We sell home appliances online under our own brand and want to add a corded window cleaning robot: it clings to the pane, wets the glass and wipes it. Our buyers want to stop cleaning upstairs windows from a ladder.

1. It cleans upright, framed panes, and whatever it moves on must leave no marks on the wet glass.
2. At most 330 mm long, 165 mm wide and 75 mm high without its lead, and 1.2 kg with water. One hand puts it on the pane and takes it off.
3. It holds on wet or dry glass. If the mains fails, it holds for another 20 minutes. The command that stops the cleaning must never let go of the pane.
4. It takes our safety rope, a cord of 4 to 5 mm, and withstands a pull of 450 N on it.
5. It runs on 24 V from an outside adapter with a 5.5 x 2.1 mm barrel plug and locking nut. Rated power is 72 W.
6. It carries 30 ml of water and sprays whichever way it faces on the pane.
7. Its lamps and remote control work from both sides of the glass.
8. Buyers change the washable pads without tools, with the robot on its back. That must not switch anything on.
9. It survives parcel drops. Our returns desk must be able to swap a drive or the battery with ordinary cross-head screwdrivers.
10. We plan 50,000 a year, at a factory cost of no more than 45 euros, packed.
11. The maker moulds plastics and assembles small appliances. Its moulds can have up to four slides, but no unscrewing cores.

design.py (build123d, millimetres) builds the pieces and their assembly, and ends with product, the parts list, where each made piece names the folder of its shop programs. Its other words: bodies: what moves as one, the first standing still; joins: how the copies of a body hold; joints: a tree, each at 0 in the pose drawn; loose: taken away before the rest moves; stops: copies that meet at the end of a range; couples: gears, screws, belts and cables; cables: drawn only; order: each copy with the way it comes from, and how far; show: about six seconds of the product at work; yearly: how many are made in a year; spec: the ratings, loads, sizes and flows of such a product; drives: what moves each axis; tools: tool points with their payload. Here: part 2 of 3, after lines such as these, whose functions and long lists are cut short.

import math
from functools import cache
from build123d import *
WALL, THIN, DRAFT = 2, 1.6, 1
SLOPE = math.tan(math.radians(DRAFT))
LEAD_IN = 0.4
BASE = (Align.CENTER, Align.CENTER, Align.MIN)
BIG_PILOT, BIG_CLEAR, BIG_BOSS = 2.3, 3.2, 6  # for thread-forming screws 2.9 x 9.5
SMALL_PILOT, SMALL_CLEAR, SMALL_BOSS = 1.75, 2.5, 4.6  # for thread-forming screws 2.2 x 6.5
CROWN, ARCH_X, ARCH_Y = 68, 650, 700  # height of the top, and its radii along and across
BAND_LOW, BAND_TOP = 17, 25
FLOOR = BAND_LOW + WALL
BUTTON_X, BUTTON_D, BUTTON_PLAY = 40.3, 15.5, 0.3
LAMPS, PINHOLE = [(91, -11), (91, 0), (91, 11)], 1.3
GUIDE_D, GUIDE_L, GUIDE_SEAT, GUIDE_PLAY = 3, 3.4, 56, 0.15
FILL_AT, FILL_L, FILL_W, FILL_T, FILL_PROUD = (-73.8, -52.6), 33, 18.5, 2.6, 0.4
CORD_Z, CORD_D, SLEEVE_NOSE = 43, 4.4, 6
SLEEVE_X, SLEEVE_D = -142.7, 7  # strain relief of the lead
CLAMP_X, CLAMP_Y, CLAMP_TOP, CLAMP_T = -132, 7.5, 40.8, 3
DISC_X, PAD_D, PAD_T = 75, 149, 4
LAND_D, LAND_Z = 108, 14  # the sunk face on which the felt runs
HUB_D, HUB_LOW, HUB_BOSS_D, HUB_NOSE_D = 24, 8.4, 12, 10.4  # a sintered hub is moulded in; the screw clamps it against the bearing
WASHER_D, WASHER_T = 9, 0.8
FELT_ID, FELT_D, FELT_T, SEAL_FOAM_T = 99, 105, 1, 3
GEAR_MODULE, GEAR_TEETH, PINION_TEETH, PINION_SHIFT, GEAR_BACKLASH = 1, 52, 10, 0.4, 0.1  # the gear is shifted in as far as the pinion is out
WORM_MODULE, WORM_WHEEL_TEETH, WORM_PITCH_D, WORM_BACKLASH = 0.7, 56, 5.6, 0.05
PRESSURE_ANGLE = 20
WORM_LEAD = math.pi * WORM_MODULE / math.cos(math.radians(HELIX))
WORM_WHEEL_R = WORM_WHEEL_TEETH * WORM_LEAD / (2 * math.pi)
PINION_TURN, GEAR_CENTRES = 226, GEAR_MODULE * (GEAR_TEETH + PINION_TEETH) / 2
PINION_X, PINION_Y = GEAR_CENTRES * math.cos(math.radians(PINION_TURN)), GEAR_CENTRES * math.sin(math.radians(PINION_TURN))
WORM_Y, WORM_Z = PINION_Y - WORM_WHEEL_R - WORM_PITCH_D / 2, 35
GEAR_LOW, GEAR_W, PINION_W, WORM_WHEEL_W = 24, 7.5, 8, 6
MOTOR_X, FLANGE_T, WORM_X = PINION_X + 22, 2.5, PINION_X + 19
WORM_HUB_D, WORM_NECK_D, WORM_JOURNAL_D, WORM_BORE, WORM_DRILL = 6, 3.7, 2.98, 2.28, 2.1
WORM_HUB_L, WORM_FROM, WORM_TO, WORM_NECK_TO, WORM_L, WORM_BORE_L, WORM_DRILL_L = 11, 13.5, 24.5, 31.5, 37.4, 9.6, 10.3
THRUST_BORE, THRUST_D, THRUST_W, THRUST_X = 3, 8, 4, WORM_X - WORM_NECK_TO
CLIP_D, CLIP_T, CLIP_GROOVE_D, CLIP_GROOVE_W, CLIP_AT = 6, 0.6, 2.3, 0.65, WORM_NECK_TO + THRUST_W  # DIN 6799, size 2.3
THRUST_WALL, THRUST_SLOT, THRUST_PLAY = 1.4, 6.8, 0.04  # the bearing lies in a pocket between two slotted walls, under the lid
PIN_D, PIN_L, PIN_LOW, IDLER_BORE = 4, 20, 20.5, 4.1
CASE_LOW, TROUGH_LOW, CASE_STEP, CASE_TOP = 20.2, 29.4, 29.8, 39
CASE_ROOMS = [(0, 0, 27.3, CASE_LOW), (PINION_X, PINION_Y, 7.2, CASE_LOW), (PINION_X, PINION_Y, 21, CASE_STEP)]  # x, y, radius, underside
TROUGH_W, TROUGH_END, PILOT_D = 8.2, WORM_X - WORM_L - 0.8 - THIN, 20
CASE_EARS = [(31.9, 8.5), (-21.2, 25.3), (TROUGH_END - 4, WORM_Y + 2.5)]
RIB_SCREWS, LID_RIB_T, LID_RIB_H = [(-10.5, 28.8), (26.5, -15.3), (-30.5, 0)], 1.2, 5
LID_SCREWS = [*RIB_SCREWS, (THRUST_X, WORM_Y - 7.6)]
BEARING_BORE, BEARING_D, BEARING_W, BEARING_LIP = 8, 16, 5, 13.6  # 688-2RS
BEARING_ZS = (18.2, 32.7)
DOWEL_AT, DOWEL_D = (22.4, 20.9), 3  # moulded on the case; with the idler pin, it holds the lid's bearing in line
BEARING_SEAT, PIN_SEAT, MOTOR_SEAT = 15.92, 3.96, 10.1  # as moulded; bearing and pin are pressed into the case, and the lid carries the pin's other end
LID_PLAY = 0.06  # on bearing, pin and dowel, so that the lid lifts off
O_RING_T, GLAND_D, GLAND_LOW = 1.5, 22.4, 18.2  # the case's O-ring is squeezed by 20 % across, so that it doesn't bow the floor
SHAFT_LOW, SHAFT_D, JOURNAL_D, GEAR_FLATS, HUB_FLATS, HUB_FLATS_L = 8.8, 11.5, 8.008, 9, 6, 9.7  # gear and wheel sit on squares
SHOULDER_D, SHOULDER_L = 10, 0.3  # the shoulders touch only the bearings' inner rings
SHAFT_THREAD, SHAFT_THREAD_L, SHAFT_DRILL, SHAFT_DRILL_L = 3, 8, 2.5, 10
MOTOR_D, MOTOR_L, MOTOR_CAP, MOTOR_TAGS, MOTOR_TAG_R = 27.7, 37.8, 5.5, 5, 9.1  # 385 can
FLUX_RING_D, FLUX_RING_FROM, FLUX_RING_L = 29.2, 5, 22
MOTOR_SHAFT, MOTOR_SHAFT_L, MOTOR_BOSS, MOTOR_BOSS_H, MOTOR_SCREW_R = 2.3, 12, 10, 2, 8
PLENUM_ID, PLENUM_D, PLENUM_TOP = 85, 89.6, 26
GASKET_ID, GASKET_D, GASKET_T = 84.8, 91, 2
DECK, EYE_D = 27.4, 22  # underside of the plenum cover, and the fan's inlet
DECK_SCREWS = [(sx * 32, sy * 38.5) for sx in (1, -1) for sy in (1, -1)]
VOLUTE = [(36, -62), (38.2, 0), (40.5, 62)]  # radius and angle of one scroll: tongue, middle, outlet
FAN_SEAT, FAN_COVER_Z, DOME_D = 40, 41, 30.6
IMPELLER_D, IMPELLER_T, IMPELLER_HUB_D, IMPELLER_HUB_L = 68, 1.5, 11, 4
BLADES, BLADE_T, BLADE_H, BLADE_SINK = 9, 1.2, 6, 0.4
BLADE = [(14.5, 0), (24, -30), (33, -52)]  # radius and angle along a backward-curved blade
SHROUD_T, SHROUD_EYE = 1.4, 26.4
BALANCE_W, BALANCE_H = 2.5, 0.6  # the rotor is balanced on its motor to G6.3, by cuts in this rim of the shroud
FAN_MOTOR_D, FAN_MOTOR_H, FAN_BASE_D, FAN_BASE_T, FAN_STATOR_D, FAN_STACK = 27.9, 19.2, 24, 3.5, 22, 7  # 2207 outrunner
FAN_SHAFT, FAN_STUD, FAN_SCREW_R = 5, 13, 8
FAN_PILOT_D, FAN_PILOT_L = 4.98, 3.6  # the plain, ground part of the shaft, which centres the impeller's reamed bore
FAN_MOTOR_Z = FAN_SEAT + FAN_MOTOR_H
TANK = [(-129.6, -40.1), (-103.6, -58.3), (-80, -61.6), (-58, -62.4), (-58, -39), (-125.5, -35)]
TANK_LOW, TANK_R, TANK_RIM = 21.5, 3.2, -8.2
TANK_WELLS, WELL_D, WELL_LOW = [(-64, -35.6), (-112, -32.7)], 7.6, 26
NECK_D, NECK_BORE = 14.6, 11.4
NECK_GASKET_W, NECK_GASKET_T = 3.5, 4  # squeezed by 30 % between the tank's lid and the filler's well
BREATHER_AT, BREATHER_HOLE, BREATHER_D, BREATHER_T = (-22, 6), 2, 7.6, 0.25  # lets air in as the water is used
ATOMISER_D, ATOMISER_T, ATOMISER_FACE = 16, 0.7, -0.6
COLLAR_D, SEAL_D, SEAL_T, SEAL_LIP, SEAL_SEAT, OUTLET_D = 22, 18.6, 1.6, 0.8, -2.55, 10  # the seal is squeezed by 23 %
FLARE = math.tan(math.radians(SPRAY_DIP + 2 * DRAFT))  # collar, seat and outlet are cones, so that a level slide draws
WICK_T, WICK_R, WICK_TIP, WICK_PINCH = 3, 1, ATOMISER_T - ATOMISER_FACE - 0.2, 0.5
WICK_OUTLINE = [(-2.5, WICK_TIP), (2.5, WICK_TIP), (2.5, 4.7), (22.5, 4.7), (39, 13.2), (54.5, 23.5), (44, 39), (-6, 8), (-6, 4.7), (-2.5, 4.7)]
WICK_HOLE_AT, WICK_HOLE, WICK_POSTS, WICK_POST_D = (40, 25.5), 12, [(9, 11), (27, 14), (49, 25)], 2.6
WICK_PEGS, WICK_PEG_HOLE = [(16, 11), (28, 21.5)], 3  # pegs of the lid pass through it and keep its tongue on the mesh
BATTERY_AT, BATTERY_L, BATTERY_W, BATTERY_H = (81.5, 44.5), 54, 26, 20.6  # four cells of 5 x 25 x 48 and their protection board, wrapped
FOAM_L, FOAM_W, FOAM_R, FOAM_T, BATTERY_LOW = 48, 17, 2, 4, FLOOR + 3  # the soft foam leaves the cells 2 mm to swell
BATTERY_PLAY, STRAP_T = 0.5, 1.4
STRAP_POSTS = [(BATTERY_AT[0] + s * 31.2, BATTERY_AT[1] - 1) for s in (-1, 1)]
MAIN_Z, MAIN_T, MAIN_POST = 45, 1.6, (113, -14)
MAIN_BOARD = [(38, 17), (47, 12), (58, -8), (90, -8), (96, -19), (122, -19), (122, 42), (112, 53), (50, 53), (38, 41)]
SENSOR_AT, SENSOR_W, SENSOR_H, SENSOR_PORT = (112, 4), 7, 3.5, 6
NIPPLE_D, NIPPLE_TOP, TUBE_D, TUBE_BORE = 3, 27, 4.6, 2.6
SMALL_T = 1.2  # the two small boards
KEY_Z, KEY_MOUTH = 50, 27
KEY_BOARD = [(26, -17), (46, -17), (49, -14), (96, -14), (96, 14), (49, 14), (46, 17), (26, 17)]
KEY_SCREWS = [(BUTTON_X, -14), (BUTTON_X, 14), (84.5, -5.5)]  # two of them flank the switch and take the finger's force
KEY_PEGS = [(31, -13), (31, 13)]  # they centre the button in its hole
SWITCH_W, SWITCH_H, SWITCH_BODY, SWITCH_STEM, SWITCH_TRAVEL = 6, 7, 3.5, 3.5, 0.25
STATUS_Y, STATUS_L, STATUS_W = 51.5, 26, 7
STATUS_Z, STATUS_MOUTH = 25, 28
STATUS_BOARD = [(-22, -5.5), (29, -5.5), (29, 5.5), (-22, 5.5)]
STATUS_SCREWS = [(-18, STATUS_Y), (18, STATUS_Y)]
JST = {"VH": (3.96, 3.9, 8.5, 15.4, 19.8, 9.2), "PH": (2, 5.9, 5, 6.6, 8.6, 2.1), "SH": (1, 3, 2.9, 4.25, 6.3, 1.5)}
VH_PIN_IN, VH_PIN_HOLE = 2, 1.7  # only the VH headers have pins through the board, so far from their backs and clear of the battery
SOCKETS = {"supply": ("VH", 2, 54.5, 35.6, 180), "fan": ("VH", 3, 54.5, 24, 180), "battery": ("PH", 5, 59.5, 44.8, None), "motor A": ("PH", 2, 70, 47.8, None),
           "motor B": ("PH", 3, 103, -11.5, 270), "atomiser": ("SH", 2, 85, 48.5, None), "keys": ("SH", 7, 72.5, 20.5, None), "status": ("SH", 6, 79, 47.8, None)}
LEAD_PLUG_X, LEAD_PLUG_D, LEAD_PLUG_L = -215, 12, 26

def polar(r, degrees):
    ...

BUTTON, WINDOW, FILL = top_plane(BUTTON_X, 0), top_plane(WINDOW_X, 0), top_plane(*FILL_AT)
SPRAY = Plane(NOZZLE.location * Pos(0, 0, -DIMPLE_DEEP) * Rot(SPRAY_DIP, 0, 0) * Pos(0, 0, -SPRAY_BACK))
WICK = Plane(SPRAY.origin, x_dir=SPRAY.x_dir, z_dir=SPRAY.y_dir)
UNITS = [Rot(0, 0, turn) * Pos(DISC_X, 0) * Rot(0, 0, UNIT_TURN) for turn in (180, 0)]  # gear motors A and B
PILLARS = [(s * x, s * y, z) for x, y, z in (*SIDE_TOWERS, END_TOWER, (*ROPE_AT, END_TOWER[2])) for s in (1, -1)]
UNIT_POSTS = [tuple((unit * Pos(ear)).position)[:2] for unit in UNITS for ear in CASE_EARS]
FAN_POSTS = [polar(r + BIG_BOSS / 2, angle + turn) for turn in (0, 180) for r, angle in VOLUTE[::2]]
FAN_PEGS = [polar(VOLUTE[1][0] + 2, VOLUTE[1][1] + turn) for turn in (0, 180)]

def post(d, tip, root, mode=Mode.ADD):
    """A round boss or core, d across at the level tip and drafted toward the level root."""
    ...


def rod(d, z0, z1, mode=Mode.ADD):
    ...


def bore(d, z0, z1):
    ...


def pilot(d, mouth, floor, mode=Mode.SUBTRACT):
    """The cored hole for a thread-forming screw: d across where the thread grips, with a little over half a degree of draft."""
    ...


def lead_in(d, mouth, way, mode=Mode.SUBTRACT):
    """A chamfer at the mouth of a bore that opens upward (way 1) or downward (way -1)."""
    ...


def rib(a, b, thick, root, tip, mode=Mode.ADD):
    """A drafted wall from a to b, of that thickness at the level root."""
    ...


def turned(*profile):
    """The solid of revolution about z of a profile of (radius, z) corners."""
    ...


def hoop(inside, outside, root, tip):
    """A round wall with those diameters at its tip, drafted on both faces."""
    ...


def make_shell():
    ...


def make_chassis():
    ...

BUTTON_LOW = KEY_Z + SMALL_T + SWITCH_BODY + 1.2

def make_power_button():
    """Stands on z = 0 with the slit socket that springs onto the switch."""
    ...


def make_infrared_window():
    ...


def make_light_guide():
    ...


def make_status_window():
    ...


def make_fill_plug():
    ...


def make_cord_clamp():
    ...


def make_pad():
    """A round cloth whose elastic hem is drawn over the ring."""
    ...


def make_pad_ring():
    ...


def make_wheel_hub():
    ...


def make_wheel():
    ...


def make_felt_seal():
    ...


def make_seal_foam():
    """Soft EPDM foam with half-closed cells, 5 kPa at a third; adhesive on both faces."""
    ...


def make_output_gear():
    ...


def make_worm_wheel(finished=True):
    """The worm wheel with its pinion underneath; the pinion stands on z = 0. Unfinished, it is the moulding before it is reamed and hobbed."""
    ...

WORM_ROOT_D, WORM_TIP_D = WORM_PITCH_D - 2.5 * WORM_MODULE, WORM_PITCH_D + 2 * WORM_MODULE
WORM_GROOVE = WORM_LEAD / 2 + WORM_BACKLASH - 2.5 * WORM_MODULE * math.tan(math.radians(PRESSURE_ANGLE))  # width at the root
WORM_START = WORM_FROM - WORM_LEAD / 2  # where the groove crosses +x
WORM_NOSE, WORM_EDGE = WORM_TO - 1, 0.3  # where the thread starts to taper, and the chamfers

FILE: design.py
def make_worm():
    """Single start, right-handed; the hub that is pressed on the motor's shaft stands on z = 0."""
    hub, neck, root, tip, journal = (d / 2 for d in (WORM_HUB_D, WORM_NECK_D, WORM_ROOT_D, WORM_TIP_D, WORM_JOURNAL_D))
    deep = tip - root + 0.1
    mouth = WORM_GROOVE / 2 + deep * math.tan(math.radians(PRESSURE_ANGLE))
    with BuildPart() as groove:
        with BuildLine() as path:
            Helix(WORM_LEAD, WORM_LEAD, root)
        with BuildSketch(Plane.XZ):
            Polygon((root, -WORM_GROOVE / 2), (root + deep, -mouth), (root + deep, mouth), (root, WORM_GROOVE / 2), align=None)
        sweep(path=path.line, is_frenet=True)
    with BuildPart() as worm:
        add(turned((0, WORM_L), (0, WORM_DRILL_L + 0.6), (WORM_DRILL / 2, WORM_DRILL_L), (WORM_DRILL / 2, WORM_BORE_L), (WORM_BORE / 2, WORM_BORE_L),
                   (WORM_BORE / 2, WORM_EDGE), (WORM_BORE / 2 + WORM_EDGE, 0), (hub - WORM_EDGE, 0), (hub, WORM_EDGE), (hub, WORM_HUB_L), (neck, WORM_HUB_L),
                   (neck, WORM_FROM), (tip, WORM_FROM), (tip, WORM_NOSE), (neck, WORM_NOSE + tip - neck), (neck, WORM_NECK_TO),
                   (journal, WORM_NECK_TO), (journal, CLIP_AT), (CLIP_GROOVE_D / 2, CLIP_AT), (CLIP_GROOVE_D / 2, CLIP_AT + CLIP_GROOVE_W),
                   (journal, CLIP_AT + CLIP_GROOVE_W), (journal, WORM_L - WORM_EDGE), (journal - WORM_EDGE, WORM_L)))
        for k in range(math.ceil((WORM_TO + 1 - WORM_START) / WORM_LEAD)):
            with Locations((0, 0, WORM_START + k * WORM_LEAD)):
                add(groove.part, mode=Mode.SUBTRACT)
    return worm.part


SHAFT_STEPS = (BEARING_ZS[0] + BEARING_W - SHAFT_LOW, BEARING_ZS[1] - SHAFT_LOW, BEARING_ZS[1] + BEARING_W - SHAFT_LOW)  # shoulders and length


def make_output_shaft():
    low, high, length = SHAFT_STEPS
    with BuildPart() as shaft:
        rod(JOURNAL_D, 0, length)
        chamfer(shaft.edges().filter_by(GeomType.CIRCLE), LEAD_IN)
        rod(SHOULDER_D, low, high)
        rod(SHAFT_D, low + SHOULDER_L, high - SHOULDER_L)
        for flats, z0, z1 in ((HUB_FLATS, 0, HUB_FLATS_L), (GEAR_FLATS, GEAR_LOW - SHAFT_LOW, high)):
            with Locations((0, 0, z0)):
                with PolarLocations(flats / 2 + 1, 4):
                    Box(2, SHAFT_D, z1 - z0, align=BASE, mode=Mode.SUBTRACT)
        add(turned((0, 0), (SHAFT_THREAD / 2 + 0.2, 0), (SHAFT_THREAD / 2, 0.2), (SHAFT_THREAD / 2, SHAFT_THREAD_L), (SHAFT_DRILL / 2, SHAFT_THREAD_L),
                   (SHAFT_DRILL / 2, SHAFT_DRILL_L), (0, SHAFT_DRILL_L + 0.75)), mode=Mode.SUBTRACT)
    return shaft.part


def case_body(more, rise, top):
    """The gear case's chambers, grown by more on their sides, from rise above their undersides up to top."""
    end = MOTOR_X - FLANGE_T + more
    with BuildPart(mode=Mode.PRIVATE) as body:
        for x, y, r, low in CASE_ROOMS:
            with Locations((x, y)):
                post(2 * (r + more), low + rise, top)
        with BuildSketch(Plane.XY.offset(TROUGH_LOW + rise)):
            near, far, tip = WORM_Y - TROUGH_W / 2 - more, WORM_Y + TROUGH_W / 2 + more, TROUGH_END if more else THRUST_X + THRUST_WALL + 0.15
            Polygon((tip, near), (end, near), (end, PINION_Y), (PINION_X, PINION_Y), (PINION_X, far), (tip, far), align=None)
        extrude(amount=top - TROUGH_LOW - rise, taper=-DRAFT)
    return body.part


def thrust_pocket():
    """The pocket for the worm's bearing and the slot for its neck and clip, both open to the lid."""
    with BuildPart(mode=Mode.PRIVATE) as pocket:
        for d, x0, x1 in ((THRUST_D + THRUST_PLAY, THRUST_X - THRUST_W - THRUST_PLAY, THRUST_X + THRUST_PLAY), (THRUST_SLOT, TROUGH_END + THIN, THRUST_X + THRUST_WALL + 0.5)):
            with BuildSketch(Plane((x0, WORM_Y, WORM_Z), x_dir=(0, 1, 0), z_dir=(1, 0, 0))):
                Circle(d / 2)
                Trapezoid(d, CASE_TOP - WORM_Z + 0.1, 90 + DRAFT, align=(Align.CENTER, Align.MIN))
            extrude(amount=x1 - x0)
    return pocket.part


def motor_bores():
    """The holes for the motor's pilot and screws."""
    with BuildPart(mode=Mode.PRIVATE) as bores:
        rod(MOTOR_SEAT, -1, FLANGE_T + 0.2)
        lead_in(MOTOR_SEAT, 0, -1, Mode.ADD)
        with Locations((MOTOR_SCREW_R, 0), (-MOTOR_SCREW_R, 0)):
            rod(2.8, -1, FLANGE_T + 0.05)
    return MOTOR * bores.part


MOTOR = Plane((MOTOR_X, WORM_Y, WORM_Z), x_dir=(0, 0, 1), z_dir=(-1, 0, 0)).location


def toward_wall(x, y):
    """The middle of the wall that an ear or boss at x, y hangs on."""
    if y > PINION_Y:
        return Vector(x, y).normalized() * (CASE_ROOMS[0][2] + 1)
    return Vector(TROUGH_END + 1, y) if x < TROUGH_END else Vector(x, WORM_Y - TROUGH_W / 2 - 1)


def make_gear_case():
    back, reach, floor = MOTOR_X - FLANGE_T, MOTOR_SCREW_R + 3.5, CASE_LOW + THIN
    with BuildPart() as case:
        add(case_body(THIN, 0, CASE_TOP))
        with BuildPart():  # flange for the motor
            with BuildSketch(Plane.YZ.offset(MOTOR_X)):
                with Locations((WORM_Y, WORM_Z)):
                    Polygon((4, -reach), (8, -5), (8.2, CASE_TOP - WORM_Z), (4, reach), (-4, reach), (-8.2, CASE_TOP - WORM_Z), (-8, -5), (-4, -reach))
            extrude(amount=-2 * FLANGE_T)
            with BuildSketch(Plane.XZ):
                Polygon((back + 0.12, WORM_Z - reach - 1), (MOTOR_X + 1, WORM_Z - reach - 1), (MOTOR_X + 1, WORM_Z + reach + 1), (back + 0.05, WORM_Z + reach + 1), (back - 0.05, CASE_TOP), align=None)
            extrude(amount=PAD_D, mode=Mode.INTERSECT)
        with BuildSketch(Plane.XY.offset(CASE_TOP)):
            for ear in CASE_EARS:
                SlotCenterPoint((Vector(ear) + toward_wall(*ear)) / 2, ear, 7.4)
        extrude(amount=-WALL)
        with Locations(*LID_SCREWS):
            post(SMALL_BOSS, CASE_TOP - 7, CASE_TOP)
        with Locations(DOWEL_AT):
            post(DOWEL_D + 1.6, CASE_TOP - WALL, CASE_TOP)
            add(turned((0, CASE_TOP), (DOWEL_D / 2, CASE_TOP), (DOWEL_D / 2, CASE_TOP + THIN), (DOWEL_D / 2 - LEAD_IN, CASE_TOP + THIN + LEAD_IN), (0, CASE_TOP + THIN + LEAD_IN)))
        add([case_body(0, THIN, CASE_TOP), thrust_pocket()], mode=Mode.SUBTRACT)
        add(turned((0, BAND_LOW), (PILOT_D / 2 - LEAD_IN, BAND_LOW), (PILOT_D / 2 - 0.03, BAND_LOW + LEAD_IN), (PILOT_D / 2 + 0.02, CASE_LOW), (PILOT_D / 2, floor),
                   (PILOT_D / 2 - 0.1, BEARING_ZS[0] + BEARING_W), (0, BEARING_ZS[0] + BEARING_W)))
        bore(BEARING_SEAT, BEARING_ZS[0], CASE_TOP)
        lead_in(BEARING_SEAT, BEARING_ZS[0] + BEARING_W, 1)
        bore(BEARING_LIP, BAND_LOW, CASE_TOP)
        with Locations((PINION_X, PINION_Y)):
            rod(PIN_D + 3.6, floor - 0.1, GEAR_LOW)
            rod(PIN_D + 3, CASE_LOW - 0.9, CASE_LOW)
            bore(PIN_SEAT, PIN_LOW, GEAR_LOW)
            lead_in(PIN_SEAT, GEAR_LOW, 1)
        add(motor_bores(), mode=Mode.SUBTRACT)
        with Locations(*CASE_EARS):
            bore(BIG_CLEAR, CASE_TOP - WALL, CASE_TOP)
        with Locations(*LID_SCREWS):
            bore(SMALL_PILOT + 0.15, CASE_TOP - 7, CASE_TOP)
    return case.part


LID_SEAT, LID_PIN_TOP = BEARING_ZS[1] - CASE_TOP, PIN_LOW + PIN_L + 0.2 - CASE_TOP


def make_gear_lid():
    """Its face on the case is z = 0."""
    seat = LID_SEAT
    with BuildPart() as lid:
        with BuildSketch():
            add(Pos(0, 0, -CASE_TOP) * case_body(THIN - 0.1, 0, CASE_TOP).faces().sort_by(Axis.Z)[-1])
            with Locations((MOTOR_X - FLANGE_T - 0.2, WORM_Y)):
                Rectangle(5, 17.4, align=(Align.MIN, Align.CENTER), mode=Mode.SUBTRACT)
            with Locations(*LID_SCREWS):
                Circle(SMALL_BOSS / 2 + 0.3)
            with Locations(DOWEL_AT):
                Circle(DOWEL_D / 2 + THIN)
        extrude(amount=THIN, dir=(0, 0, 1))
        with BuildSketch():  # lip that keeps the grease in
            Circle(CASE_ROOMS[0][2] - 0.2)
            Circle(CASE_ROOMS[0][2] - 1.4, mode=Mode.SUBTRACT)
            with Locations((PINION_X, PINION_Y)):
                Circle(CASE_ROOMS[2][2] + 1, mode=Mode.SUBTRACT)
        extrude(amount=-1.2)
        post(BEARING_D + 3.6, seat, 0)
        for at in RIB_SCREWS:
            way = Vector(at).normalized()
            rib(way * (BEARING_D / 2 + 1), way * (CASE_ROOMS[0][2] - 0.8), LID_RIB_T, 0, -LID_RIB_H)
        bore(BEARING_D + LID_PLAY, seat, seat + BEARING_W)
        lead_in(BEARING_D + LID_PLAY, seat, -1)
        bore(BEARING_LIP, seat, 0)
        with Locations((PINION_X, PINION_Y)):
            thrust = GEAR_LOW + PINION_W + WORM_WHEEL_W + 0.3 - CASE_TOP
            rod(PIN_D + 3.6, thrust, LID_PIN_TOP + 1.2)
            bore(PIN_D + LID_PLAY, thrust, LID_PIN_TOP)
            lead_in(PIN_D + LID_PLAY, thrust, -1)
        with Locations(DOWEL_AT):
            bore(DOWEL_D + LID_PLAY, 0, THIN)
        with Locations(*LID_SCREWS):
            bore(SMALL_CLEAR, 0, THIN)
    return lid.part


# Fan

def curved_wall(points, thick, root, tip):
    """A drafted wall along the arc through three points, of that thickness at its root."""
    with BuildPart(mode=Mode.PRIVATE) as wall:
        for z, width in ((root, thick), (tip, thick - 2 * SLOPE * abs(tip - root))):
            with BuildSketch(Plane.XY.offset(z)):
                SlotArc(Edge.make_three_point_arc(*points), width)
        loft(ruled=True)
    return wall.part


def make_plenum_cover():
    """Closes the plenum and carries the fan's two scrolls. Its underside is z = 0."""
    top = FAN_COVER_Z - DECK
    with BuildPart() as cover:
        with BuildSketch():
            Circle(GASKET_D / 2)
            for at in DECK_SCREWS:
                SlotCenterPoint(Vector(at) * 0.9, at, 7.6)
            with Locations(*FAN_POSTS):
                Circle(BIG_BOSS / 2 + 0.6)
        extrude(amount=WALL)
        add(hoop(PLENUM_ID - 3, PLENUM_ID - 0.4, 0, PLENUM_TOP - 1 - DECK))  # spigot
        with PolarLocations(0, 2):
            add(curved_wall([polar(r + 1, angle) for r, angle in VOLUTE], 1.8, WALL, top))
        with Locations(*FAN_POSTS):
            post(BIG_BOSS, top, WALL)
            pilot(BIG_PILOT, top, WALL - 0.4)
        with Locations(*FAN_PEGS):
            post(3.4, top, WALL)
            rod(2.2, top, top + THIN)
        rod(SHROUD_EYE - 1.4, WALL, WALL + 1.8)  # runs inside the shroud's eye
        bore(EYE_D, 0, WALL + 1.8)
        fillet(cover.edges().filter_by(GeomType.CIRCLE).filter_by(lambda e: abs(e.radius - EYE_D / 2) < 0.01).sort_by(Axis.Z)[0], 1.5)
        with Locations(*DECK_SCREWS):
            bore(BIG_CLEAR, 0, WALL)
    return cover.part


def make_plenum_gasket():
    with BuildPart() as gasket:
        rod(GASKET_D, 0, GASKET_T)
        bore(GASKET_ID, 0, GASKET_T)
    return gasket.part


def dome_windows():
    """Four openings in the fan cover's dome, for cooling air and the motor's leads."""
    top = FAN_MOTOR_Z - FAN_COVER_Z
    with BuildPart(mode=Mode.PRIVATE) as windows:
        for k in range(4):
            rib(polar(11, 45 + 90 * k), polar(DOME_D / 2 + 4, 45 + 90 * k), 8.4, top + WALL + 1, top - 5)
    return windows.part


def make_fan_cover():
    top = FAN_MOTOR_Z - FAN_COVER_Z
    with BuildPart() as cover:
        with BuildSketch():
            Circle(VOLUTE[2][0] + 2.4)
            with Locations(*FAN_POSTS):
                Circle(BIG_BOSS / 2 + 0.4)
        extrude(amount=THIN)
        post(DOME_D + 2 * THIN, top + WALL, THIN)
        fillet(cover.faces().sort_by(Axis.Z)[-1].edges(), 1.5)
        post(DOME_D, top, 0, Mode.SUBTRACT)
        add(dome_windows(), mode=Mode.SUBTRACT)
        bore(6.5, top, top + WALL)
        with PolarLocations(FAN_SCREW_R, 4):
            bore(3.4, top, top + WALL)
        with Locations(*FAN_POSTS):
            bore(BIG_CLEAR, 0, THIN)
        with Locations(*FAN_PEGS):
            bore(2.4, 0, THIN)
    return cover.part


def make_impeller(finished=True):
    """Its back, which seats on the motor, is z = 0; the blades hang below. Unfinished, it is the moulding, whose gate is then drilled out."""
    with BuildPart() as impeller:
        rod(IMPELLER_D, -IMPELLER_T, 0)
        rod(IMPELLER_HUB_D, -IMPELLER_HUB_L, 0)
        with PolarLocations(0, BLADES):
            add(curved_wall([polar(*p) for p in BLADE], BLADE_T, -IMPELLER_T, -IMPELLER_T - BLADE_H - BLADE_SINK))
        if finished:
            bore(FAN_SHAFT, -IMPELLER_HUB_L, 0)
            lead_in(FAN_SHAFT, 0, 1)
        else:
            post(FAN_SHAFT - 1, -WALL - 0.5, -IMPELLER_HUB_L, Mode.SUBTRACT)
    return impeller.part


def make_impeller_shroud():
    """Its grooved face, which is welded to the blades, is z = 0."""
    with BuildPart() as shroud:
        r, eye, rim = IMPELLER_D / 2, SHROUD_EYE / 2, -SHROUD_T - BALANCE_H
        add(turned((eye, 0), (r, 0), (r, rim), (r - BALANCE_W, rim), (r - BALANCE_W - 0.3, -SHROUD_T), (eye + 1.2, -SHROUD_T), (eye + 1.1, -2.5), (eye, -2.5)))
        with BuildSketch():
            with PolarLocations(0, BLADES):
                SlotArc(Edge.make_three_point_arc(*[polar(*p) for p in BLADE]), BLADE_T - 0.2)
        extrude(amount=BLADE_SINK, dir=(0, 0, -1), mode=Mode.SUBTRACT)
    return shroud.part


# Tank and sprayer

def tank_body(inset, low):
    with BuildPart(mode=Mode.PRIVATE) as body:
        for z in (low, CROWN):
            with BuildSketch(Plane.XY.offset(z)) as level:
                Polygon(*TANK, align=None)
                fillet(level.vertices(), TANK_R)
                offset(amount=(z - TANK_LOW) * SLOPE - inset + 0.01)
        loft(ruled=True)
        split(bisect_by=SPRAY.offset(SEAL_SEAT - inset), keep=Keep.BOTTOM)  # the wall that carries the atomiser leans with it
    return body.part


def make_tank():
    with BuildPart() as tank:
        add(tank_body(0, TANK_LOW))
        with Locations(*TANK_WELLS):
            post(WELL_D, WELL_LOW, CROWN)
        foot = SEAL_SEAT - THIN / 2
        add(SPRAY * turned((0, 0), (COLLAR_D / 2, 0), (COLLAR_D / 2 - foot * FLARE, foot), (0, foot)))
        add(SPRAY * turned((0, 0), (SEAL_D / 2 - SEAL_SEAT * FLARE, 0), (SEAL_D / 2, SEAL_SEAT), (OUTLET_D / 2, SEAL_SEAT),
                           (OUTLET_D / 2 - WALL * FLARE, SEAL_SEAT - WALL), (0, SEAL_SEAT - WALL)), mode=Mode.SUBTRACT)
        add(tank_body(THIN, TANK_LOW + THIN), mode=Mode.SUBTRACT)
        with Locations(*TANK_WELLS):
            post(WELL_D - 2.8, WELL_LOW + THIN, CROWN, Mode.SUBTRACT)
            bore(SMALL_CLEAR, WELL_LOW, CROWN)
        for x, y in WICK_POSTS:
            tip = WICK.from_local_coords((x, y, -WICK_T / 2))
            with Locations((tip.X, tip.Y)):
                post(WICK_POST_D, tip.Z, TANK_LOW + 1)
        split(bisect_by=FILL.offset(TANK_RIM), keep=Keep.BOTTOM)
    return tank.part

def make_tank_lid():
    """In the fill plug's plane, which slopes with the shell."""
    def rim(inset):
        cut = split(tank_body(inset, TANK_LOW), FILL.offset(TANK_RIM), Keep.BOTTOM, mode=Mode.PRIVATE)
        return FILL.to_local_coords(cut.faces().sort_by(Axis.Z)[-1])

    with BuildPart() as lid:
        extrude(rim(THIN + 0.4), 1.2, dir=(0, 0, -1))  # tongue; the weld is drawn as made, without its energy director
        extrude(rim(THIN + 1.5), 1.2, dir=(0, 0, -1), mode=Mode.SUBTRACT)
        extrude(rim(0), THIN, dir=(0, 0, 1))
        post(NECK_D, FILL_PROUD - FILL_T, TANK_RIM + THIN)
        post(NECK_BORE, TANK_RIM, FILL_PROUD - FILL_T, Mode.SUBTRACT)
        lead_in(NECK_BORE + 0.1, FILL_PROUD - FILL_T, 1)
        with Locations(BREATHER_AT):
            bore(BREATHER_HOLE, TANK_RIM, TANK_RIM + THIN)
        for x, y in WICK_POSTS:  # pins that pinch the wick onto the tank's posts
            tip = FILL.to_local_coords(WICK.from_local_coords((x, y, WICK_T / 2 - WICK_PINCH)))
            with Locations((tip.X, tip.Y)):
                post(WICK_POST_D - 0.6, tip.Z, TANK_RIM)
        for x, y in WICK_PEGS:
            middle = FILL.to_local_coords(WICK.from_local_coords((x, y, 0)))
            with Locations((middle.X, middle.Y)):
                post(WICK_POST_D, middle.Z - WICK_T, TANK_RIM)
    return lid.part


def make_wick():
    """Polyester felt; the water is poured in through its hole."""
    with BuildPart() as wick:
        with BuildSketch() as outline:
            Polygon(*WICK_OUTLINE, align=None)
            fillet(outline.vertices(), WICK_R)
            with Locations(WICK_HOLE_AT):
                Circle(WICK_HOLE / 2, mode=Mode.SUBTRACT)
            with Locations(*WICK_PEGS):
                Circle(WICK_PEG_HOLE / 2, mode=Mode.SUBTRACT)
        extrude(amount=WICK_T)
    return wick.part


def make_neck_gasket():
    with BuildPart() as gasket:
        rod(NECK_D + 2 * NECK_GASKET_W, 0, NECK_GASKET_T)
        bore(NECK_D, 0, NECK_GASKET_T)
    return gasket.part


def make_atomiser_seal():
    """A soft ring, 30 Shore A, that takes the disc's edge in its groove and leaves it free to swing; the disc's front is z = 0."""
    with BuildPart() as seal:
        rod(SEAL_D, -ATOMISER_T - SEAL_T, SEAL_LIP)
        bore(ATOMISER_D, -ATOMISER_T, 0)
        bore(ATOMISER_D - 2.4, 0, SEAL_LIP)
        bore(OUTLET_D + 1, -ATOMISER_T - SEAL_T, 0)
    return seal.part


def make_atomiser_cap():
    with BuildPart() as cap:
        r, skirt, thick = COLLAR_D / 2 + 0.1, 1.4, 1.2
        add(turned((OUTLET_D / 2 + 1, 0), (r, 0), (r + skirt * FLARE, -skirt), (r + skirt * FLARE + 1, -skirt), (r + 1 - thick * FLARE, thick), (OUTLET_D / 2 + 1, thick)))
        with Locations((-COLLAR_D / 2, 0, 0)):  # way out for the two leads
            Box(COLLAR_D / 2, 2.6, 2, align=BASE, mode=Mode.SUBTRACT)
    return cap.part


# Battery and boards

def make_battery_foam():
    with BuildPart() as foam:
        with BuildSketch():
            RectangleRounded(FOAM_L, FOAM_W, FOAM_R)
        extrude(amount=FOAM_T)
    return foam.part


def make_battery_strap():
    """Holds the battery down over its whole face, shields it from the main board, and carries that on its two bosses."""
    ends = [(x - BATTERY_AT[0], 0) for x, _ in STRAP_POSTS]
    high = MAIN_Z - BATTERY_LOW - BATTERY_H
    with BuildPart() as strap:
        with BuildSketch():
            SlotCenterToCenter(2 * ends[1][0], 7.4)
            with Locations((0, BATTERY_AT[1] - STRAP_POSTS[0][1])):
                RectangleRounded(BATTERY_L - 1, BATTERY_W - 2, 2)
        extrude(amount=STRAP_T, taper=DRAFT)
        with Locations(*ends):
            post(BIG_BOSS + 0.4, high, STRAP_T)
            post(BIG_CLEAR, 0, high, Mode.SUBTRACT)
    return strap.part


def bare_board(outline, holes, hole_d, thick):
    with BuildPart() as board:
        with BuildSketch():
            Polygon(*outline, align=None)
            with Locations(*holes):
                Circle(hole_d / 2, mode=Mode.SUBTRACT)
        extrude(amount=thick)
    return board.part


def make_main_board():
    with BuildPart() as board:
        add(bare_board(MAIN_BOARD, [MAIN_POST, *STRAP_POSTS], BIG_CLEAR, MAIN_T))
        for series, pins, x, y, _ in (SOCKETS["supply"], SOCKETS["fan"]):
            with Locations((x - VH_PIN_IN, y)):
                with GridLocations(1, JST[series][0], 1, pins):
                    bore(VH_PIN_HOLE, 0, MAIN_T)
    return board.part


def make_button_board():
    return bare_board(KEY_BOARD, KEY_SCREWS + KEY_PEGS, SMALL_CLEAR, SMALL_T)


def make_status_board():
    return bare_board(STATUS_BOARD, [(x, 0) for x, _ in STATUS_SCREWS], SMALL_CLEAR, SMALL_T)


# Bought parts

def make_pan_screw(d, length, head_d, head_h, point=0.8):
    with BuildPart() as screw:
        add(turned((0, -length), (d * (0.1 if point > 0.5 else 0.38), -length), (d / 2, point * d - length), (d / 2, 0), (head_d / 2, 0), (head_d / 2, head_h / 2), (head_d / 3, head_h), (0, head_h)))
        with Locations((0, 0, head_h)):
            Box(head_d / 2, d / 5, head_h, mode=Mode.SUBTRACT)
            Box(d / 5, head_d / 2, head_h, mode=Mode.SUBTRACT)
    return screw.part


def make_socket_screw(d, length, head_d, head_h, key, crown):
    with BuildPart() as screw:
        add(turned((0, -length), (d * 0.38, -length), (d / 2, 0.3 - length), (d / 2, 0), (head_d / 2, 0), (head_d / 2, head_h - crown), (head_d / 2 - crown, head_h), (0, head_h)))
        with BuildSketch(Plane.XY.offset(head_h)):
            RegularPolygon(key / 2, 6, major_radius=False)
        extrude(amount=-0.6 * head_h, mode=Mode.SUBTRACT)
    return screw.part


def make_lock_nut():
    with BuildPart() as nut:
        with BuildSketch():
            RegularPolygon(4, 6, major_radius=False)
        extrude(amount=4.7)
        add(turned((0, 4.7), (3.75, 4.7), (3.2, 6.2), (0, 6.2)))
        bore(FAN_SHAFT, 0, 6.2)
    return nut.part


def make_sleeve(inside, outside, length, edge=0):
    with BuildPart() as sleeve:
        rod(outside, 0, length)
        if edge:
            chamfer(sleeve.edges().filter_by(GeomType.CIRCLE), edge)
        if inside:
            bore(inside, 0, length)
    return sleeve.part


def make_thrust_outer_ring():
    """With its two shields, which lie below the faces of the rings."""
    with BuildPart() as ring:
        rod(THRUST_D, 0, THRUST_W)
        chamfer(ring.edges().filter_by(GeomType.CIRCLE), 0.15)
        bore(4.9, 0, THRUST_W)
        bore(6.8, 0, 0.2)
        bore(6.8, THRUST_W - 0.2, THRUST_W)
    return ring.part


def make_clip():
    with BuildPart() as clip:
        with BuildSketch():
            Circle(CLIP_D / 2)
            Circle(CLIP_GROOVE_D / 2, mode=Mode.SUBTRACT)
            Rectangle(CLIP_D, 1.94, align=(Align.MIN, Align.CENTER), mode=Mode.SUBTRACT)
        extrude(amount=CLIP_T)
    return clip.part


def make_o_ring():
    with BuildPart() as ring:
        Torus((PILOT_D + O_RING_T) / 2, O_RING_T / 2)
    return ring.part


def make_drive_motor():
    with BuildPart() as motor:
        rod(MOTOR_D, MOTOR_CAP - MOTOR_L, 0)
        fillet(motor.faces().sort_by(Axis.Z)[-1].edges(), 0.9)
        rod(FLUX_RING_D, -FLUX_RING_FROM - FLUX_RING_L, -FLUX_RING_FROM)
        rod(MOTOR_D - 1, -MOTOR_L, MOTOR_CAP - MOTOR_L)
        rod(MOTOR_BOSS, -MOTOR_L - MOTOR_TAGS / 2, MOTOR_BOSS_H)
        bore(MOTOR_SHAFT + 0.04, -3, MOTOR_BOSS_H)
        with Locations((MOTOR_TAG_R, 0, -MOTOR_L - MOTOR_TAGS), (-MOTOR_TAG_R, 0, -MOTOR_L - MOTOR_TAGS)):
            Box(0.4, 2.8, MOTOR_TAGS, align=BASE)
        with Locations((MOTOR_SCREW_R, 0), (-MOTOR_SCREW_R, 0)):
            bore(2.5, -3, 0)
    return motor.part


def make_drive_motor_shaft():
    with BuildPart() as shaft:
        rod(MOTOR_SHAFT, -2.9, MOTOR_SHAFT_L)
        chamfer(shaft.edges().group_by(Axis.Z)[-1], 0.2)
    return shaft.part


def make_fan_motor_base():
    with BuildPart() as base:
        with BuildSketch():
            Circle(FAN_BASE_D / 2)
            with PolarLocations(FAN_BASE_D / 2, 4, 45):
                Circle(4, mode=Mode.SUBTRACT)
        extrude(amount=FAN_BASE_T)
        rod(8.8, 0, FAN_MOTOR_H - 3)  # bearing tube
        with PolarLocations(FAN_SCREW_R, 4):
            bore(3, 0, FAN_BASE_T)
        bore(4.6, 0, FAN_MOTOR_H)
    return base.part


def make_fan_motor_windings():
    with BuildPart() as stator:
        with Locations((0, 0, (FAN_BASE_T + FAN_MOTOR_H - 2.6) / 2)):
            Cylinder(FAN_STATOR_D / 2, FAN_STACK)
            Cylinder(FAN_STATOR_D / 2 - 1, FAN_MOTOR_H - 3.4 - FAN_BASE_T)
            Cylinder(4.4, FAN_MOTOR_H, mode=Mode.SUBTRACT)
            with PolarLocations(9.2, 6):
                Box(6.6, 1.4, FAN_MOTOR_H, mode=Mode.SUBTRACT)
    return stator.part


def make_fan_motor_bell():
    with BuildPart() as bell:
        rod(FAN_MOTOR_D, FAN_BASE_T + 0.5, FAN_MOTOR_H - 1)
        chamfer(bell.faces().sort_by(Axis.Z)[-1].edges(), 0.6)
        bore(FAN_STATOR_D + 0.5, 0, FAN_MOTOR_H - 2.5)
        with PolarLocations(8.5, 6, 30):
            bore(4.8, 0, FAN_MOTOR_H)
        rod(IMPELLER_HUB_D, FAN_MOTOR_H - 2.5, FAN_MOTOR_H)
        rod(4.4, 0.5, FAN_MOTOR_H)
        rod(FAN_PILOT_D, FAN_MOTOR_H, FAN_MOTOR_H + FAN_PILOT_L)
        rod(FAN_SHAFT, FAN_MOTOR_H + FAN_PILOT_L, FAN_MOTOR_H + FAN_STUD)
        chamfer(bell.edges().group_by(Axis.Z)[-1], 0.5)
    return bell.part


def make_atomiser():
    with BuildPart() as disc:
        rod(ATOMISER_D, -ATOMISER_T, 0)
        bore(8, 0.15 - ATOMISER_T, 0)  # the piezo ring leaves the steel mesh free
    return disc.part


def make_battery():
    with BuildPart() as battery:
        Box(BATTERY_L, BATTERY_W, BATTERY_H, align=BASE)
        fillet(battery.edges(), 2)
    return battery.part


def make_switch_body():
    with BuildPart() as body:
        Box(SWITCH_W, SWITCH_W, SWITCH_BODY, align=BASE)
        with GridLocations(1, 4.5, 1, 2):
            Box(9, 0.7, 0.3, align=BASE)
        bore(SWITCH_STEM + 0.2, SWITCH_BODY - 0.8 - SWITCH_TRAVEL, SWITCH_BODY)
    return body.part


def make_switch_plunger():
    with BuildPart() as plunger:
        rod(SWITCH_STEM, SWITCH_BODY - 0.8, SWITCH_H)
        chamfer(plunger.faces().sort_by(Axis.Z)[-1].edges(), 0.15)
    return plunger.part


def make_pressure_sensor():
    with BuildPart() as sensor:
        Box(SENSOR_W, SENSOR_W, SENSOR_H, align=BASE)
        rod(NIPPLE_D, SENSOR_H, SENSOR_H + SENSOR_PORT)
        bore(1, SENSOR_H, SENSOR_H + SENSOR_PORT)
    return sensor.part


def make_header(series, pins):
    """A shrouded JST header with its pins along y and a slot that keys the plug."""
    pitch, ends, width, high, _, floor = JST[series]
    length = pitch * (pins - 1) + ends
    with BuildPart() as header:
        Box(width, length, high, align=BASE)
        with Locations((0, 0, floor)):
            Box(width - 1, length - 1, high, align=BASE, mode=Mode.SUBTRACT)
        with Locations((-width / 2, 0, floor + 1)):
            Box(2, 1.2, high, align=BASE, mode=Mode.SUBTRACT)
    return header.part


def make_plug(series, pins):
    pitch, ends, width, high, mated, floor = JST[series]
    length = pitch * (pins - 1) + ends
    with BuildPart() as plug:
        with Locations((0, 0, floor)):
            Box(width - 1, length - 0.96, mated - floor, align=BASE)  # held by friction
        with Locations((0, 0, mated - 0.8)):
            Box(width - 1, length, 0.8, align=BASE)
        with Locations((0.5 - width / 2, 0, floor + 1.2)):
            Box(1, 1, high - floor - 1.2, align=BASE)
    return plug.part


def make_lead_sleeve():
    """The grommet through which the lead is threaded, and which the clamp squeezes onto it; z runs into the robot."""
    with BuildPart() as sleeve:
        rod(SLEEVE_NOSE, 0, 3.1)
        rod(SLEEVE_D, 3.1, 17)
        for z in (3.1, 15):
            rod(SLEEVE_D + 2, z, z + 2)
        bore(CORD_D, 0, 17)
    return sleeve.part


def make_lead_plug():
    """Inline socket for the adapter's 5.5 x 2.1 mm barrel plug, with a thread for its locking nut."""
    r = LEAD_PLUG_D / 2
    with BuildPart() as plug:
        add(turned((0, 0), (3, 0), (3.8, 8), (r, 11), (r, LEAD_PLUG_L), (4, LEAD_PLUG_L), (4, LEAD_PLUG_L + 6), (2.8, LEAD_PLUG_L + 6), (2.8, LEAD_PLUG_L - 3),
                   (1, LEAD_PLUG_L - 3), (1, LEAD_PLUG_L + 4), (0, LEAD_PLUG_L + 4)))
    return plug.part


# Places

FLIP = Rot(180, 0, 0)
DISC_TURN = Rot(0, 0, PINION_TURN)  # a tooth of the output gear points at the pinion
IDLER_TURN = PINION_TURN - 180 + 180 / PINION_TEETH  # and a gap of the pinion points back
TOOTH_OFF = (IDLER_TURN + 90) % (360 / WORM_WHEEL_TEETH) * math.pi / 180 * WORM_WHEEL_R
WORM_TURN = 360 * (WORM_START - (WORM_X - PINION_X - TOOTH_OFF)) / WORM_LEAD
WORM = Plane((WORM_X, WORM_Y, WORM_Z), x_dir=(0, 1, 0), z_dir=(-1, 0, 0)).location * Rot(0, 0, WORM_TURN)
KEY_SOCKET = Plane((KEY_MOUTH + JST["SH"][3], 0, KEY_Z + SMALL_T + JST["SH"][2] / 2), x_dir=(0, 0, -1), z_dir=(-1, 0, 0)).location
STATUS_SOCKET = Plane((STATUS_MOUTH - JST["SH"][3], STATUS_Y, STATUS_Z - JST["SH"][2] / 2), x_dir=(0, 0, 1), z_dir=(1, 0, 0)).location


def socket(name):
    """The place of a header on the main board; z points out of its mouth."""
    series, _, x, y, way = SOCKETS[name]
    if way is None:
        return Pos(x, y, MAIN_Z + MAIN_T)
    return Plane((x, y, MAIN_Z + MAIN_T + JST[series][2] / 2), x_dir=(0, 0, -1), z_dir=(*polar(1, way), 0)).location


if __name__ == "__main__":
    big, small = make_pan_screw(2.9, 9.5, 5.5, 2.4), make_pan_screw(2.2, 6.5, 4.2, 1.8)
    long_screw, hub_screw = make_pan_screw(2.9, 13, 5.5, 2.4), make_pan_screw(3, 8, 5.6, 2.4, 0.12)
    motor_screw, fan_screw = make_socket_screw(2.5, 5, 4.5, 2.5, 2, 0.2), make_socket_screw(3, 5, 5.7, 1.65, 2, 1.3)
    inner, outer = make_sleeve(BEARING_BORE, 10.6, BEARING_W), make_sleeve(11, BEARING_D, BEARING_W, 0.3)
    thrust_inner, thrust_outer, clip = make_sleeve(THRUST_BORE, 4.6, THRUST_W), make_thrust_outer_ring(), make_clip()
    pin, o_ring, washer = make_sleeve(0, PIN_D, PIN_L, 0.4), make_o_ring(), make_sleeve(3.2, WASHER_D, WASHER_T)
    case, lid, gear, idler, worm, shaft = make_gear_case(), make_gear_lid(), make_output_gear(), make_worm_wheel(), make_worm(), make_output_shaft()
    motor, motor_shaft, guide = make_drive_motor(), make_drive_motor_shaft(), make_light_guide()
    hub, wheel, ring, pad, felt, seal_foam = make_wheel_hub(), make_wheel(), make_pad_ring(), make_pad(), make_felt_seal(), make_seal_foam()
    header = {name: make_header(*size[:2]) for name, size in SOCKETS.items()}
    plug = {name: make_plug(*size[:2]) for name, size in SOCKETS.items()}
    fan_motor, atomiser = Pos(0, 0, FAN_MOTOR_Z) * FLIP, SPRAY.location * Pos(0, 0, ATOMISER_FACE)
    switch = Pos(BUTTON_X, 0, KEY_Z + SMALL_T)
    assembly = Compound(children=[
        make_chassis(),  # Chassis-1
        make_shell(),  # Shell-1
        Pos(BUTTON_X, 0, BUTTON_LOW) * make_power_button(),  # Power button-1
        WINDOW.location * make_infrared_window(),  # Infrared window-1
        *[Pos(x, y, GUIDE_SEAT) * guide for x, y in LAMPS],  # Light guide
        FILL.location * make_fill_plug(),  # Fill plug-1
        Pos(0, STATUS_Y, FLOOR) * make_status_window(),  # Status window-1
        *[unit * case for unit in UNITS],  # Gear case
        *[unit * Pos(0, 0, CASE_TOP) * lid for unit in UNITS],  # Gear lid
        *[unit * MOTOR * motor for unit in UNITS],  # Drive motor
        *[unit * MOTOR * motor_shaft for unit in UNITS],  # Drive motor shaft
        *[unit * WORM * worm for unit in UNITS],  # Worm
        *[unit * WORM * Pos(0, 0, WORM_NECK_TO) * thrust_inner for unit in UNITS],  # Worm bearing inner ring
        *[unit * WORM * Pos(0, 0, WORM_NECK_TO) * thrust_outer for unit in UNITS],  # Worm bearing outer ring
        *[unit * MOTOR * Pos(0, 0, MOTOR_X - WORM_X + CLIP_AT + CLIP_GROOVE_W - CLIP_T) * Rot(0, 0, 180) * clip for unit in UNITS],  # Worm clip
        *[unit * Pos(PINION_X, PINION_Y, PIN_LOW) * pin for unit in UNITS],  # Idler pin
        *[unit * Pos(PINION_X, PINION_Y, GEAR_LOW) * Rot(0, 0, IDLER_TURN) * idler for unit in UNITS],  # Worm wheel
        *[unit * Pos(0, 0, GEAR_LOW) * DISC_TURN * gear for unit in UNITS],  # Output gear
        *[unit * Pos(0, 0, SHAFT_LOW) * DISC_TURN * shaft for unit in UNITS],  # Output shaft
        *[unit * Pos(0, 0, z) * inner for unit in UNITS for z in BEARING_ZS],  # Bearing inner ring
        *[unit * Pos(0, 0, z) * outer for unit in UNITS for z in BEARING_ZS],  # Bearing outer ring
        *[unit * Pos(0, 0, GLAND_LOW + O_RING_T / 2) * o_ring for unit in UNITS],  # Case seal
        *[unit * MOTOR * Pos(x, 0, FLANGE_T) * motor_screw for unit in UNITS for x in (MOTOR_SCREW_R, -MOTOR_SCREW_R)],  # Motor screw
        *[unit * Pos(x, y, CASE_TOP + THIN) * small for unit in UNITS for x, y in LID_SCREWS],  # Lid screw
        *[Pos(x, y, CASE_TOP) * big for x, y in UNIT_POSTS],  # Case screw
        *[unit * Pos(0, 0, LAND_Z + FELT_T) * seal_foam for unit in UNITS],  # Seal foam
        *[unit * Pos(0, 0, LAND_Z) * felt for unit in UNITS],  # Felt seal
        *[unit * DISC_TURN * hub for unit in UNITS],  # Wheel hub
        *[unit * DISC_TURN * wheel for unit in UNITS],  # Wheel
        *[unit * Pos(0, 0, HUB_LOW - WASHER_T) * washer for unit in UNITS],  # Wheel washer
        *[unit * Pos(0, 0, HUB_LOW - WASHER_T) * FLIP * hub_screw for unit in UNITS],  # Wheel screw
        *[unit * DISC_TURN * ring for unit in UNITS],  # Pad ring
        *[unit * pad for unit in UNITS],  # Pad
        Pos(0, 0, DECK - GASKET_T) * make_plenum_gasket(),  # Plenum gasket-1
        Pos(0, 0, DECK) * make_plenum_cover(),  # Plenum cover-1
        *[Pos(x, y, DECK + WALL) * big for x, y in DECK_SCREWS],  # Plenum screw
        Pos(0, 0, FAN_COVER_Z) * make_fan_cover(),  # Fan cover-1
        *[Pos(x, y, FAN_COVER_Z + THIN) * big for x, y in FAN_POSTS],  # Fan cover screw
        fan_motor * make_fan_motor_base(),  # Fan motor base-1
        fan_motor * make_fan_motor_windings(),  # Fan motor windings-1
        fan_motor * make_fan_motor_bell(),  # Fan motor bell-1
        *[Pos(*polar(FAN_SCREW_R, 90 * k), FAN_MOTOR_Z + WALL) * fan_screw for k in range(4)],  # Fan motor screw
        Pos(0, 0, FAN_SEAT) * make_impeller(),  # Impeller-1
        Pos(0, 0, FAN_SEAT - IMPELLER_T - BLADE_H) * make_impeller_shroud(),  # Impeller shroud-1
        Pos(0, 0, FAN_SEAT - IMPELLER_HUB_L) * FLIP * make_lock_nut(),  # Impeller nut-1
        make_tank(),  # Tank-1
        WICK.location * Pos(0, 0, -WICK_T / 2) * make_wick(),  # Wick-1
        FILL.location * make_tank_lid(),  # Tank lid-1
        FILL.location * Pos(0, 0, TANK_RIM + THIN) * make_neck_gasket(),  # Neck gasket-1
        FILL.location * Pos(*BREATHER_AT, TANK_RIM + THIN) * make_sleeve(0, BREATHER_D, BREATHER_T),  # Tank breather-1
        *[Pos(x, y, WELL_LOW + THIN) * small for x, y in TANK_WELLS],  # Tank screw
        atomiser * make_atomiser_seal(),  # Atomiser seal-1
        atomiser * make_atomiser(),  # Atomiser-1
        SPRAY.location * make_atomiser_cap(),  # Atomiser cap-1
        Pos(*BATTERY_AT, FLOOR) * make_battery_foam(),  # Battery foam-1
        Pos(*BATTERY_AT, BATTERY_LOW) * make_battery(),  # Battery-1
        Pos(BATTERY_AT[0], STRAP_POSTS[0][1], BATTERY_LOW + BATTERY_H) * make_battery_strap(),  # Battery strap-1
        Pos(0, 0, MAIN_Z) * make_main_board(),  # Main board-1
        *[Pos(x, y, MAIN_Z + MAIN_T) * long_screw for x, y in (MAIN_POST, *STRAP_POSTS)],  # Main board screw
        Pos(*SENSOR_AT, MAIN_Z) * FLIP * make_pressure_sensor(),  # Pressure sensor-1
        Pos(*SENSOR_AT, NIPPLE_TOP - 5) * make_sleeve(TUBE_BORE, TUBE_D, MAIN_Z - SENSOR_H - NIPPLE_TOP + 4),  # Pressure tube-1
        Pos(0, 0, KEY_Z) * make_button_board(),  # Button board-1
        *[Pos(x, y, KEY_Z) * FLIP * small for x, y in KEY_SCREWS],  # Button board screw
        switch * make_switch_body(),  # Switch body-1
        switch * make_switch_plunger(),  # Switch plunger-1
        Pos(0, STATUS_Y, STATUS_Z + SMALL_T) * FLIP * make_status_board(),  # Status board-1
        *[Pos(x, y, STATUS_Z + SMALL_T) * small for x, y in STATUS_SCREWS],  # Status board screw
        socket("supply") * header["supply"],  # Supply header-1
        socket("supply") * plug["supply"],  # Supply plug-1
        socket("fan") * header["fan"],  # Fan header-1
        socket("fan") * plug["fan"],  # Fan plug-1
        socket("battery") * header["battery"],  # Battery header-1
        socket("battery") * plug["battery"],  # Battery plug-1
        socket("motor A") * header["motor A"],  # Motor A header-1
        socket("motor A") * plug["motor A"],  # Motor A plug-1
        socket("motor B") * header["motor B"],  # Motor B header-1
        socket("motor B") * plug["motor B"],  # Motor B plug-1
        socket("atomiser") * header["atomiser"],  # Atomiser header-1
        socket("atomiser") * plug["atomiser"],  # Atomiser plug-1
        socket("keys") * header["keys"],  # Keys header-1
        KEY_SOCKET * header["keys"],  # Keys side header-1
        *[at * plug["keys"] for at in (socket("keys"), KEY_SOCKET)],  # Keys plug
        socket("status") * header["status"],  # Status header-1
        STATUS_SOCKET * header["status"],  # Status side header-1
        *[at * plug["status"] for at in (socket("status"), STATUS_SOCKET)],  # Status plug
        Pos(SLEEVE_X, 0, CORD_Z) * Rot(0, 90, 0) * make_lead_sleeve(),  # Lead sleeve-1
        Pos(LEAD_PLUG_X, 0, LEAD_PLUG_D / 2) * Rot(0, -90, 0) * make_lead_plug(),  # Lead socket-1
        Pos(CLAMP_X, 0, CLAMP_TOP) * make_cord_clamp(),  # Cord clamp-1
        *[Pos(CLAMP_X, y, CLAMP_TOP - CLAMP_T) * FLIP * big for y in (CLAMP_Y, -CLAMP_Y)],  # Clamp screw
        *[Pos(x, y, z - WALL) * FLIP * big for x, y, z in PILLARS],  # Shell screw
    ])



BEND = 3.25  # radius of each bend, in diameters
TRUNK_Z = 47  # leads from the cord end cross the gear lid and the fan cover at this height


def wire(d, colour, *corners, bend=BEND):
    """A lead on the chassis along straight runs with rounded corners."""
    corners = [Vector(c) for c in corners]
    ways = [(b - a).normalized() for a, b in zip(corners, corners[1:])]
    through = [(corners[0], ways[0])]
    for corner, u, v in zip(corners[1:], ways, ways[1:]):
        back = bend * d * math.tan(math.radians(u.get_angle(v)) / 2)
        through += [(corner - u * back, u), (corner + v * back, v)]
    through.append((corners[-1], ways[-1]))
    through = [b for a, b in zip([None, *through], through) if not a or (a[0] - b[0]).length > 0.3]
    return {"d": d, "finish": f"{colour} plastic", "through": [["chassis", [round(c, 2) for c in p], [round(c, 3) for c in u]] for p, u in through]}


def into(name, pin, d, reach=0):
    """The last corners of a lead that enters a pin of its plug in line with it, from reach beyond the room for its bend."""
    series, pins = SOCKETS[name][:2]
    across, top = (pin - (pins - 1) / 2) * JST[series][0], JST[series][4]
    return [spot(socket(name), 0, across, z) for z in (top + BEND * d + 0.3 + reach, top)]


def spot(place, x, y, z):
    return (place * Pos(x, y, z)).position


def from_motor(unit, pin):
    """The first corners of a lead from the upper (0) or lower (1) tag of a drive motor."""
    x, z = MOTOR_X + MOTOR_L + MOTOR_TAGS - 0.8, WORM_Z + (1 - 2 * pin) * MOTOR_TAG_R
    corners = [(-1.4, z), (-5.2, z), (-5.2, TRUNK_Z + 1.4), (12, TRUNK_Z + 2.2)] if pin else [(1.4, z), (5, z), (12, TRUNK_Z + 0.8)]
    return [spot(unit, x, WORM_Y + y, level) for y, level in corners]

def harness():
    """The supply lead and the button's lead are so long that the shell lies open beside the chassis while they are plugged in."""
    leads = [wire(CORD_D, "black", (SLEEVE_X, 0, CORD_Z), (-172, 0, CORD_Z), (LEAD_PLUG_X + 14, 0, LEAD_PLUG_D / 2), (LEAD_PLUG_X, 0, LEAD_PLUG_D / 2), bend=6)]
    for pin, colour in enumerate(("red", "black")):
        y = 1.6 * pin - 0.8
        before, end = into("supply", pin, 1.5, 4)
        leads.append(wire(1.5, colour, (SLEEVE_X + 17, -y, CORD_Z), (-117, -y, CORD_Z), (-101, -25 - y, TRUNK_Z + 2), (-58 + y, -25 - y, TRUNK_Z + 2), (-58 + y, 35 - y, TRUNK_Z + 2),
                          (10, 35 - y, before.Z), before, end))
        over, end = into("motor A", 1 - pin, 1.1)
        leads.append(wire(1.1, colour, *from_motor(UNITS[0], pin), (-119, 16, TRUNK_Z + 0.8 + 1.4 * pin), (-95, 18 - y, TRUNK_Z), (-45, 41 - y, TRUNK_Z), (12, 41 - y, TRUNK_Z),
                          (32, 37.4 - y, over.Z), (62, 37.4 - y, over.Z), over, end))
        before, end = into("motor B", 2 - 2 * pin, 1.1, 1.4 * pin)
        leads.append(wire(1.1, colour, *from_motor(UNITS[1], pin)[:-1], (123.5, before.Y, before.Z), before, end))
        start = [spot(SPRAY.location, x, 0.55 * y, z) for x, z in ((-5, ATOMISER_FACE + 0.4), (-6.8, 0.7), (-15, 0.7))]
        over, end = into("atomiser", pin, 0.8)
        leads.append(wire(0.8, colour, *start, (-135, -33, 37 + y), (-122, -24, TRUNK_Z - 3.5 + y), (-112, -19, TRUNK_Z - 3.5 + y), (-95, 4, TRUNK_Z - 2 + y), (-40, 30.5 + y, TRUNK_Z - 1),
                          (10, 30.5 + y, TRUNK_Z), (30, 31.5 + y, over.Z), (72, 31.5 + y, over.Z), over, end))
    for pin, colour in enumerate(("red", "red", "white", "black", "black")):
        over, end = into("battery", pin, 1.1)
        y, z = BATTERY_AT[1] + 3.2 + 1.2 * pin, BATTERY_LOW + BATTERY_H / 2
        leads.append(wire(1.1, colour, (BATTERY_AT[0] - BATTERY_L / 2, y, z), (40, y, z), (40, y - 3, over.Z), over, end))
    for pin, colour in enumerate(("blue", "yellow", "green")):
        start = [spot(Rot(0, 0, 135), r, 1.6 * (1 - pin), FAN_MOTOR_Z - FAN_BASE_T / 2) for r in (8.2, 32 - 1.6 * pin)]
        before, end = into("fan", pin, 1.5, 4)
        leads.append(wire(1.5, colour, *start, (-6, 27 - 2 * pin, FAN_MOTOR_Z - 4), before, end))
    for pin, colour in enumerate(("red", "black", "white", "yellow", "blue", "green", "grey")):
        key, (over, end), r, z = spot(KEY_SOCKET, 0, pin - 3, JST["SH"][4]), into("keys", pin, 0.6, 1.4), 19.6 + 0.65 * pin, FAN_MOTOR_Z + 1.5
        loop = [(*polar(r + 3, angle), z) for angle in range(-90, -271, -45)]
        leads.append(wire(0.6, colour, key, (r - 0.8, key.Y, key.Z), (r - 0.8, 5 - r, key.Z + 3), *loop, (36, over.Y, over.Z + 1), over, end))
        if pin < SOCKETS["status"][1]:
            status, (over, end) = spot(STATUS_SOCKET, 0, pin - 2.5, JST["SH"][4]), into("status", 5 - pin, 0.6, 1.4)
            y = 54.7 - 0.65 * pin
            leads.append(wire(0.6, colour, status, (36, status.Y, status.Z), (36, y, over.Z), (74, y, over.Z), over, end))
    return leads


# Order of assembly

UP, DOWN = [0, 0, 1], [0, 0, -1]


def copies(name, first, count):
    return [f"{name}-{k}" for k in range(first, first + count)]


def put(names, way=UP, travel=40, **more):
    return {"put": [names] if isinstance(names, str) else names, "from": [round(c, 4) for c in way], "travel": travel, **more}


def group(name, first, *steps):
    return {"group": name, "steps": [{"put": [first] if isinstance(first, str) else first}, *steps]}


def bearing(k):
    return [f"Bearing inner ring-{k}", f"Bearing outer ring-{k}"]


def worm_bearing(n):
    return [f"Worm bearing inner ring-{n}", f"Worm bearing outer ring-{n}"]
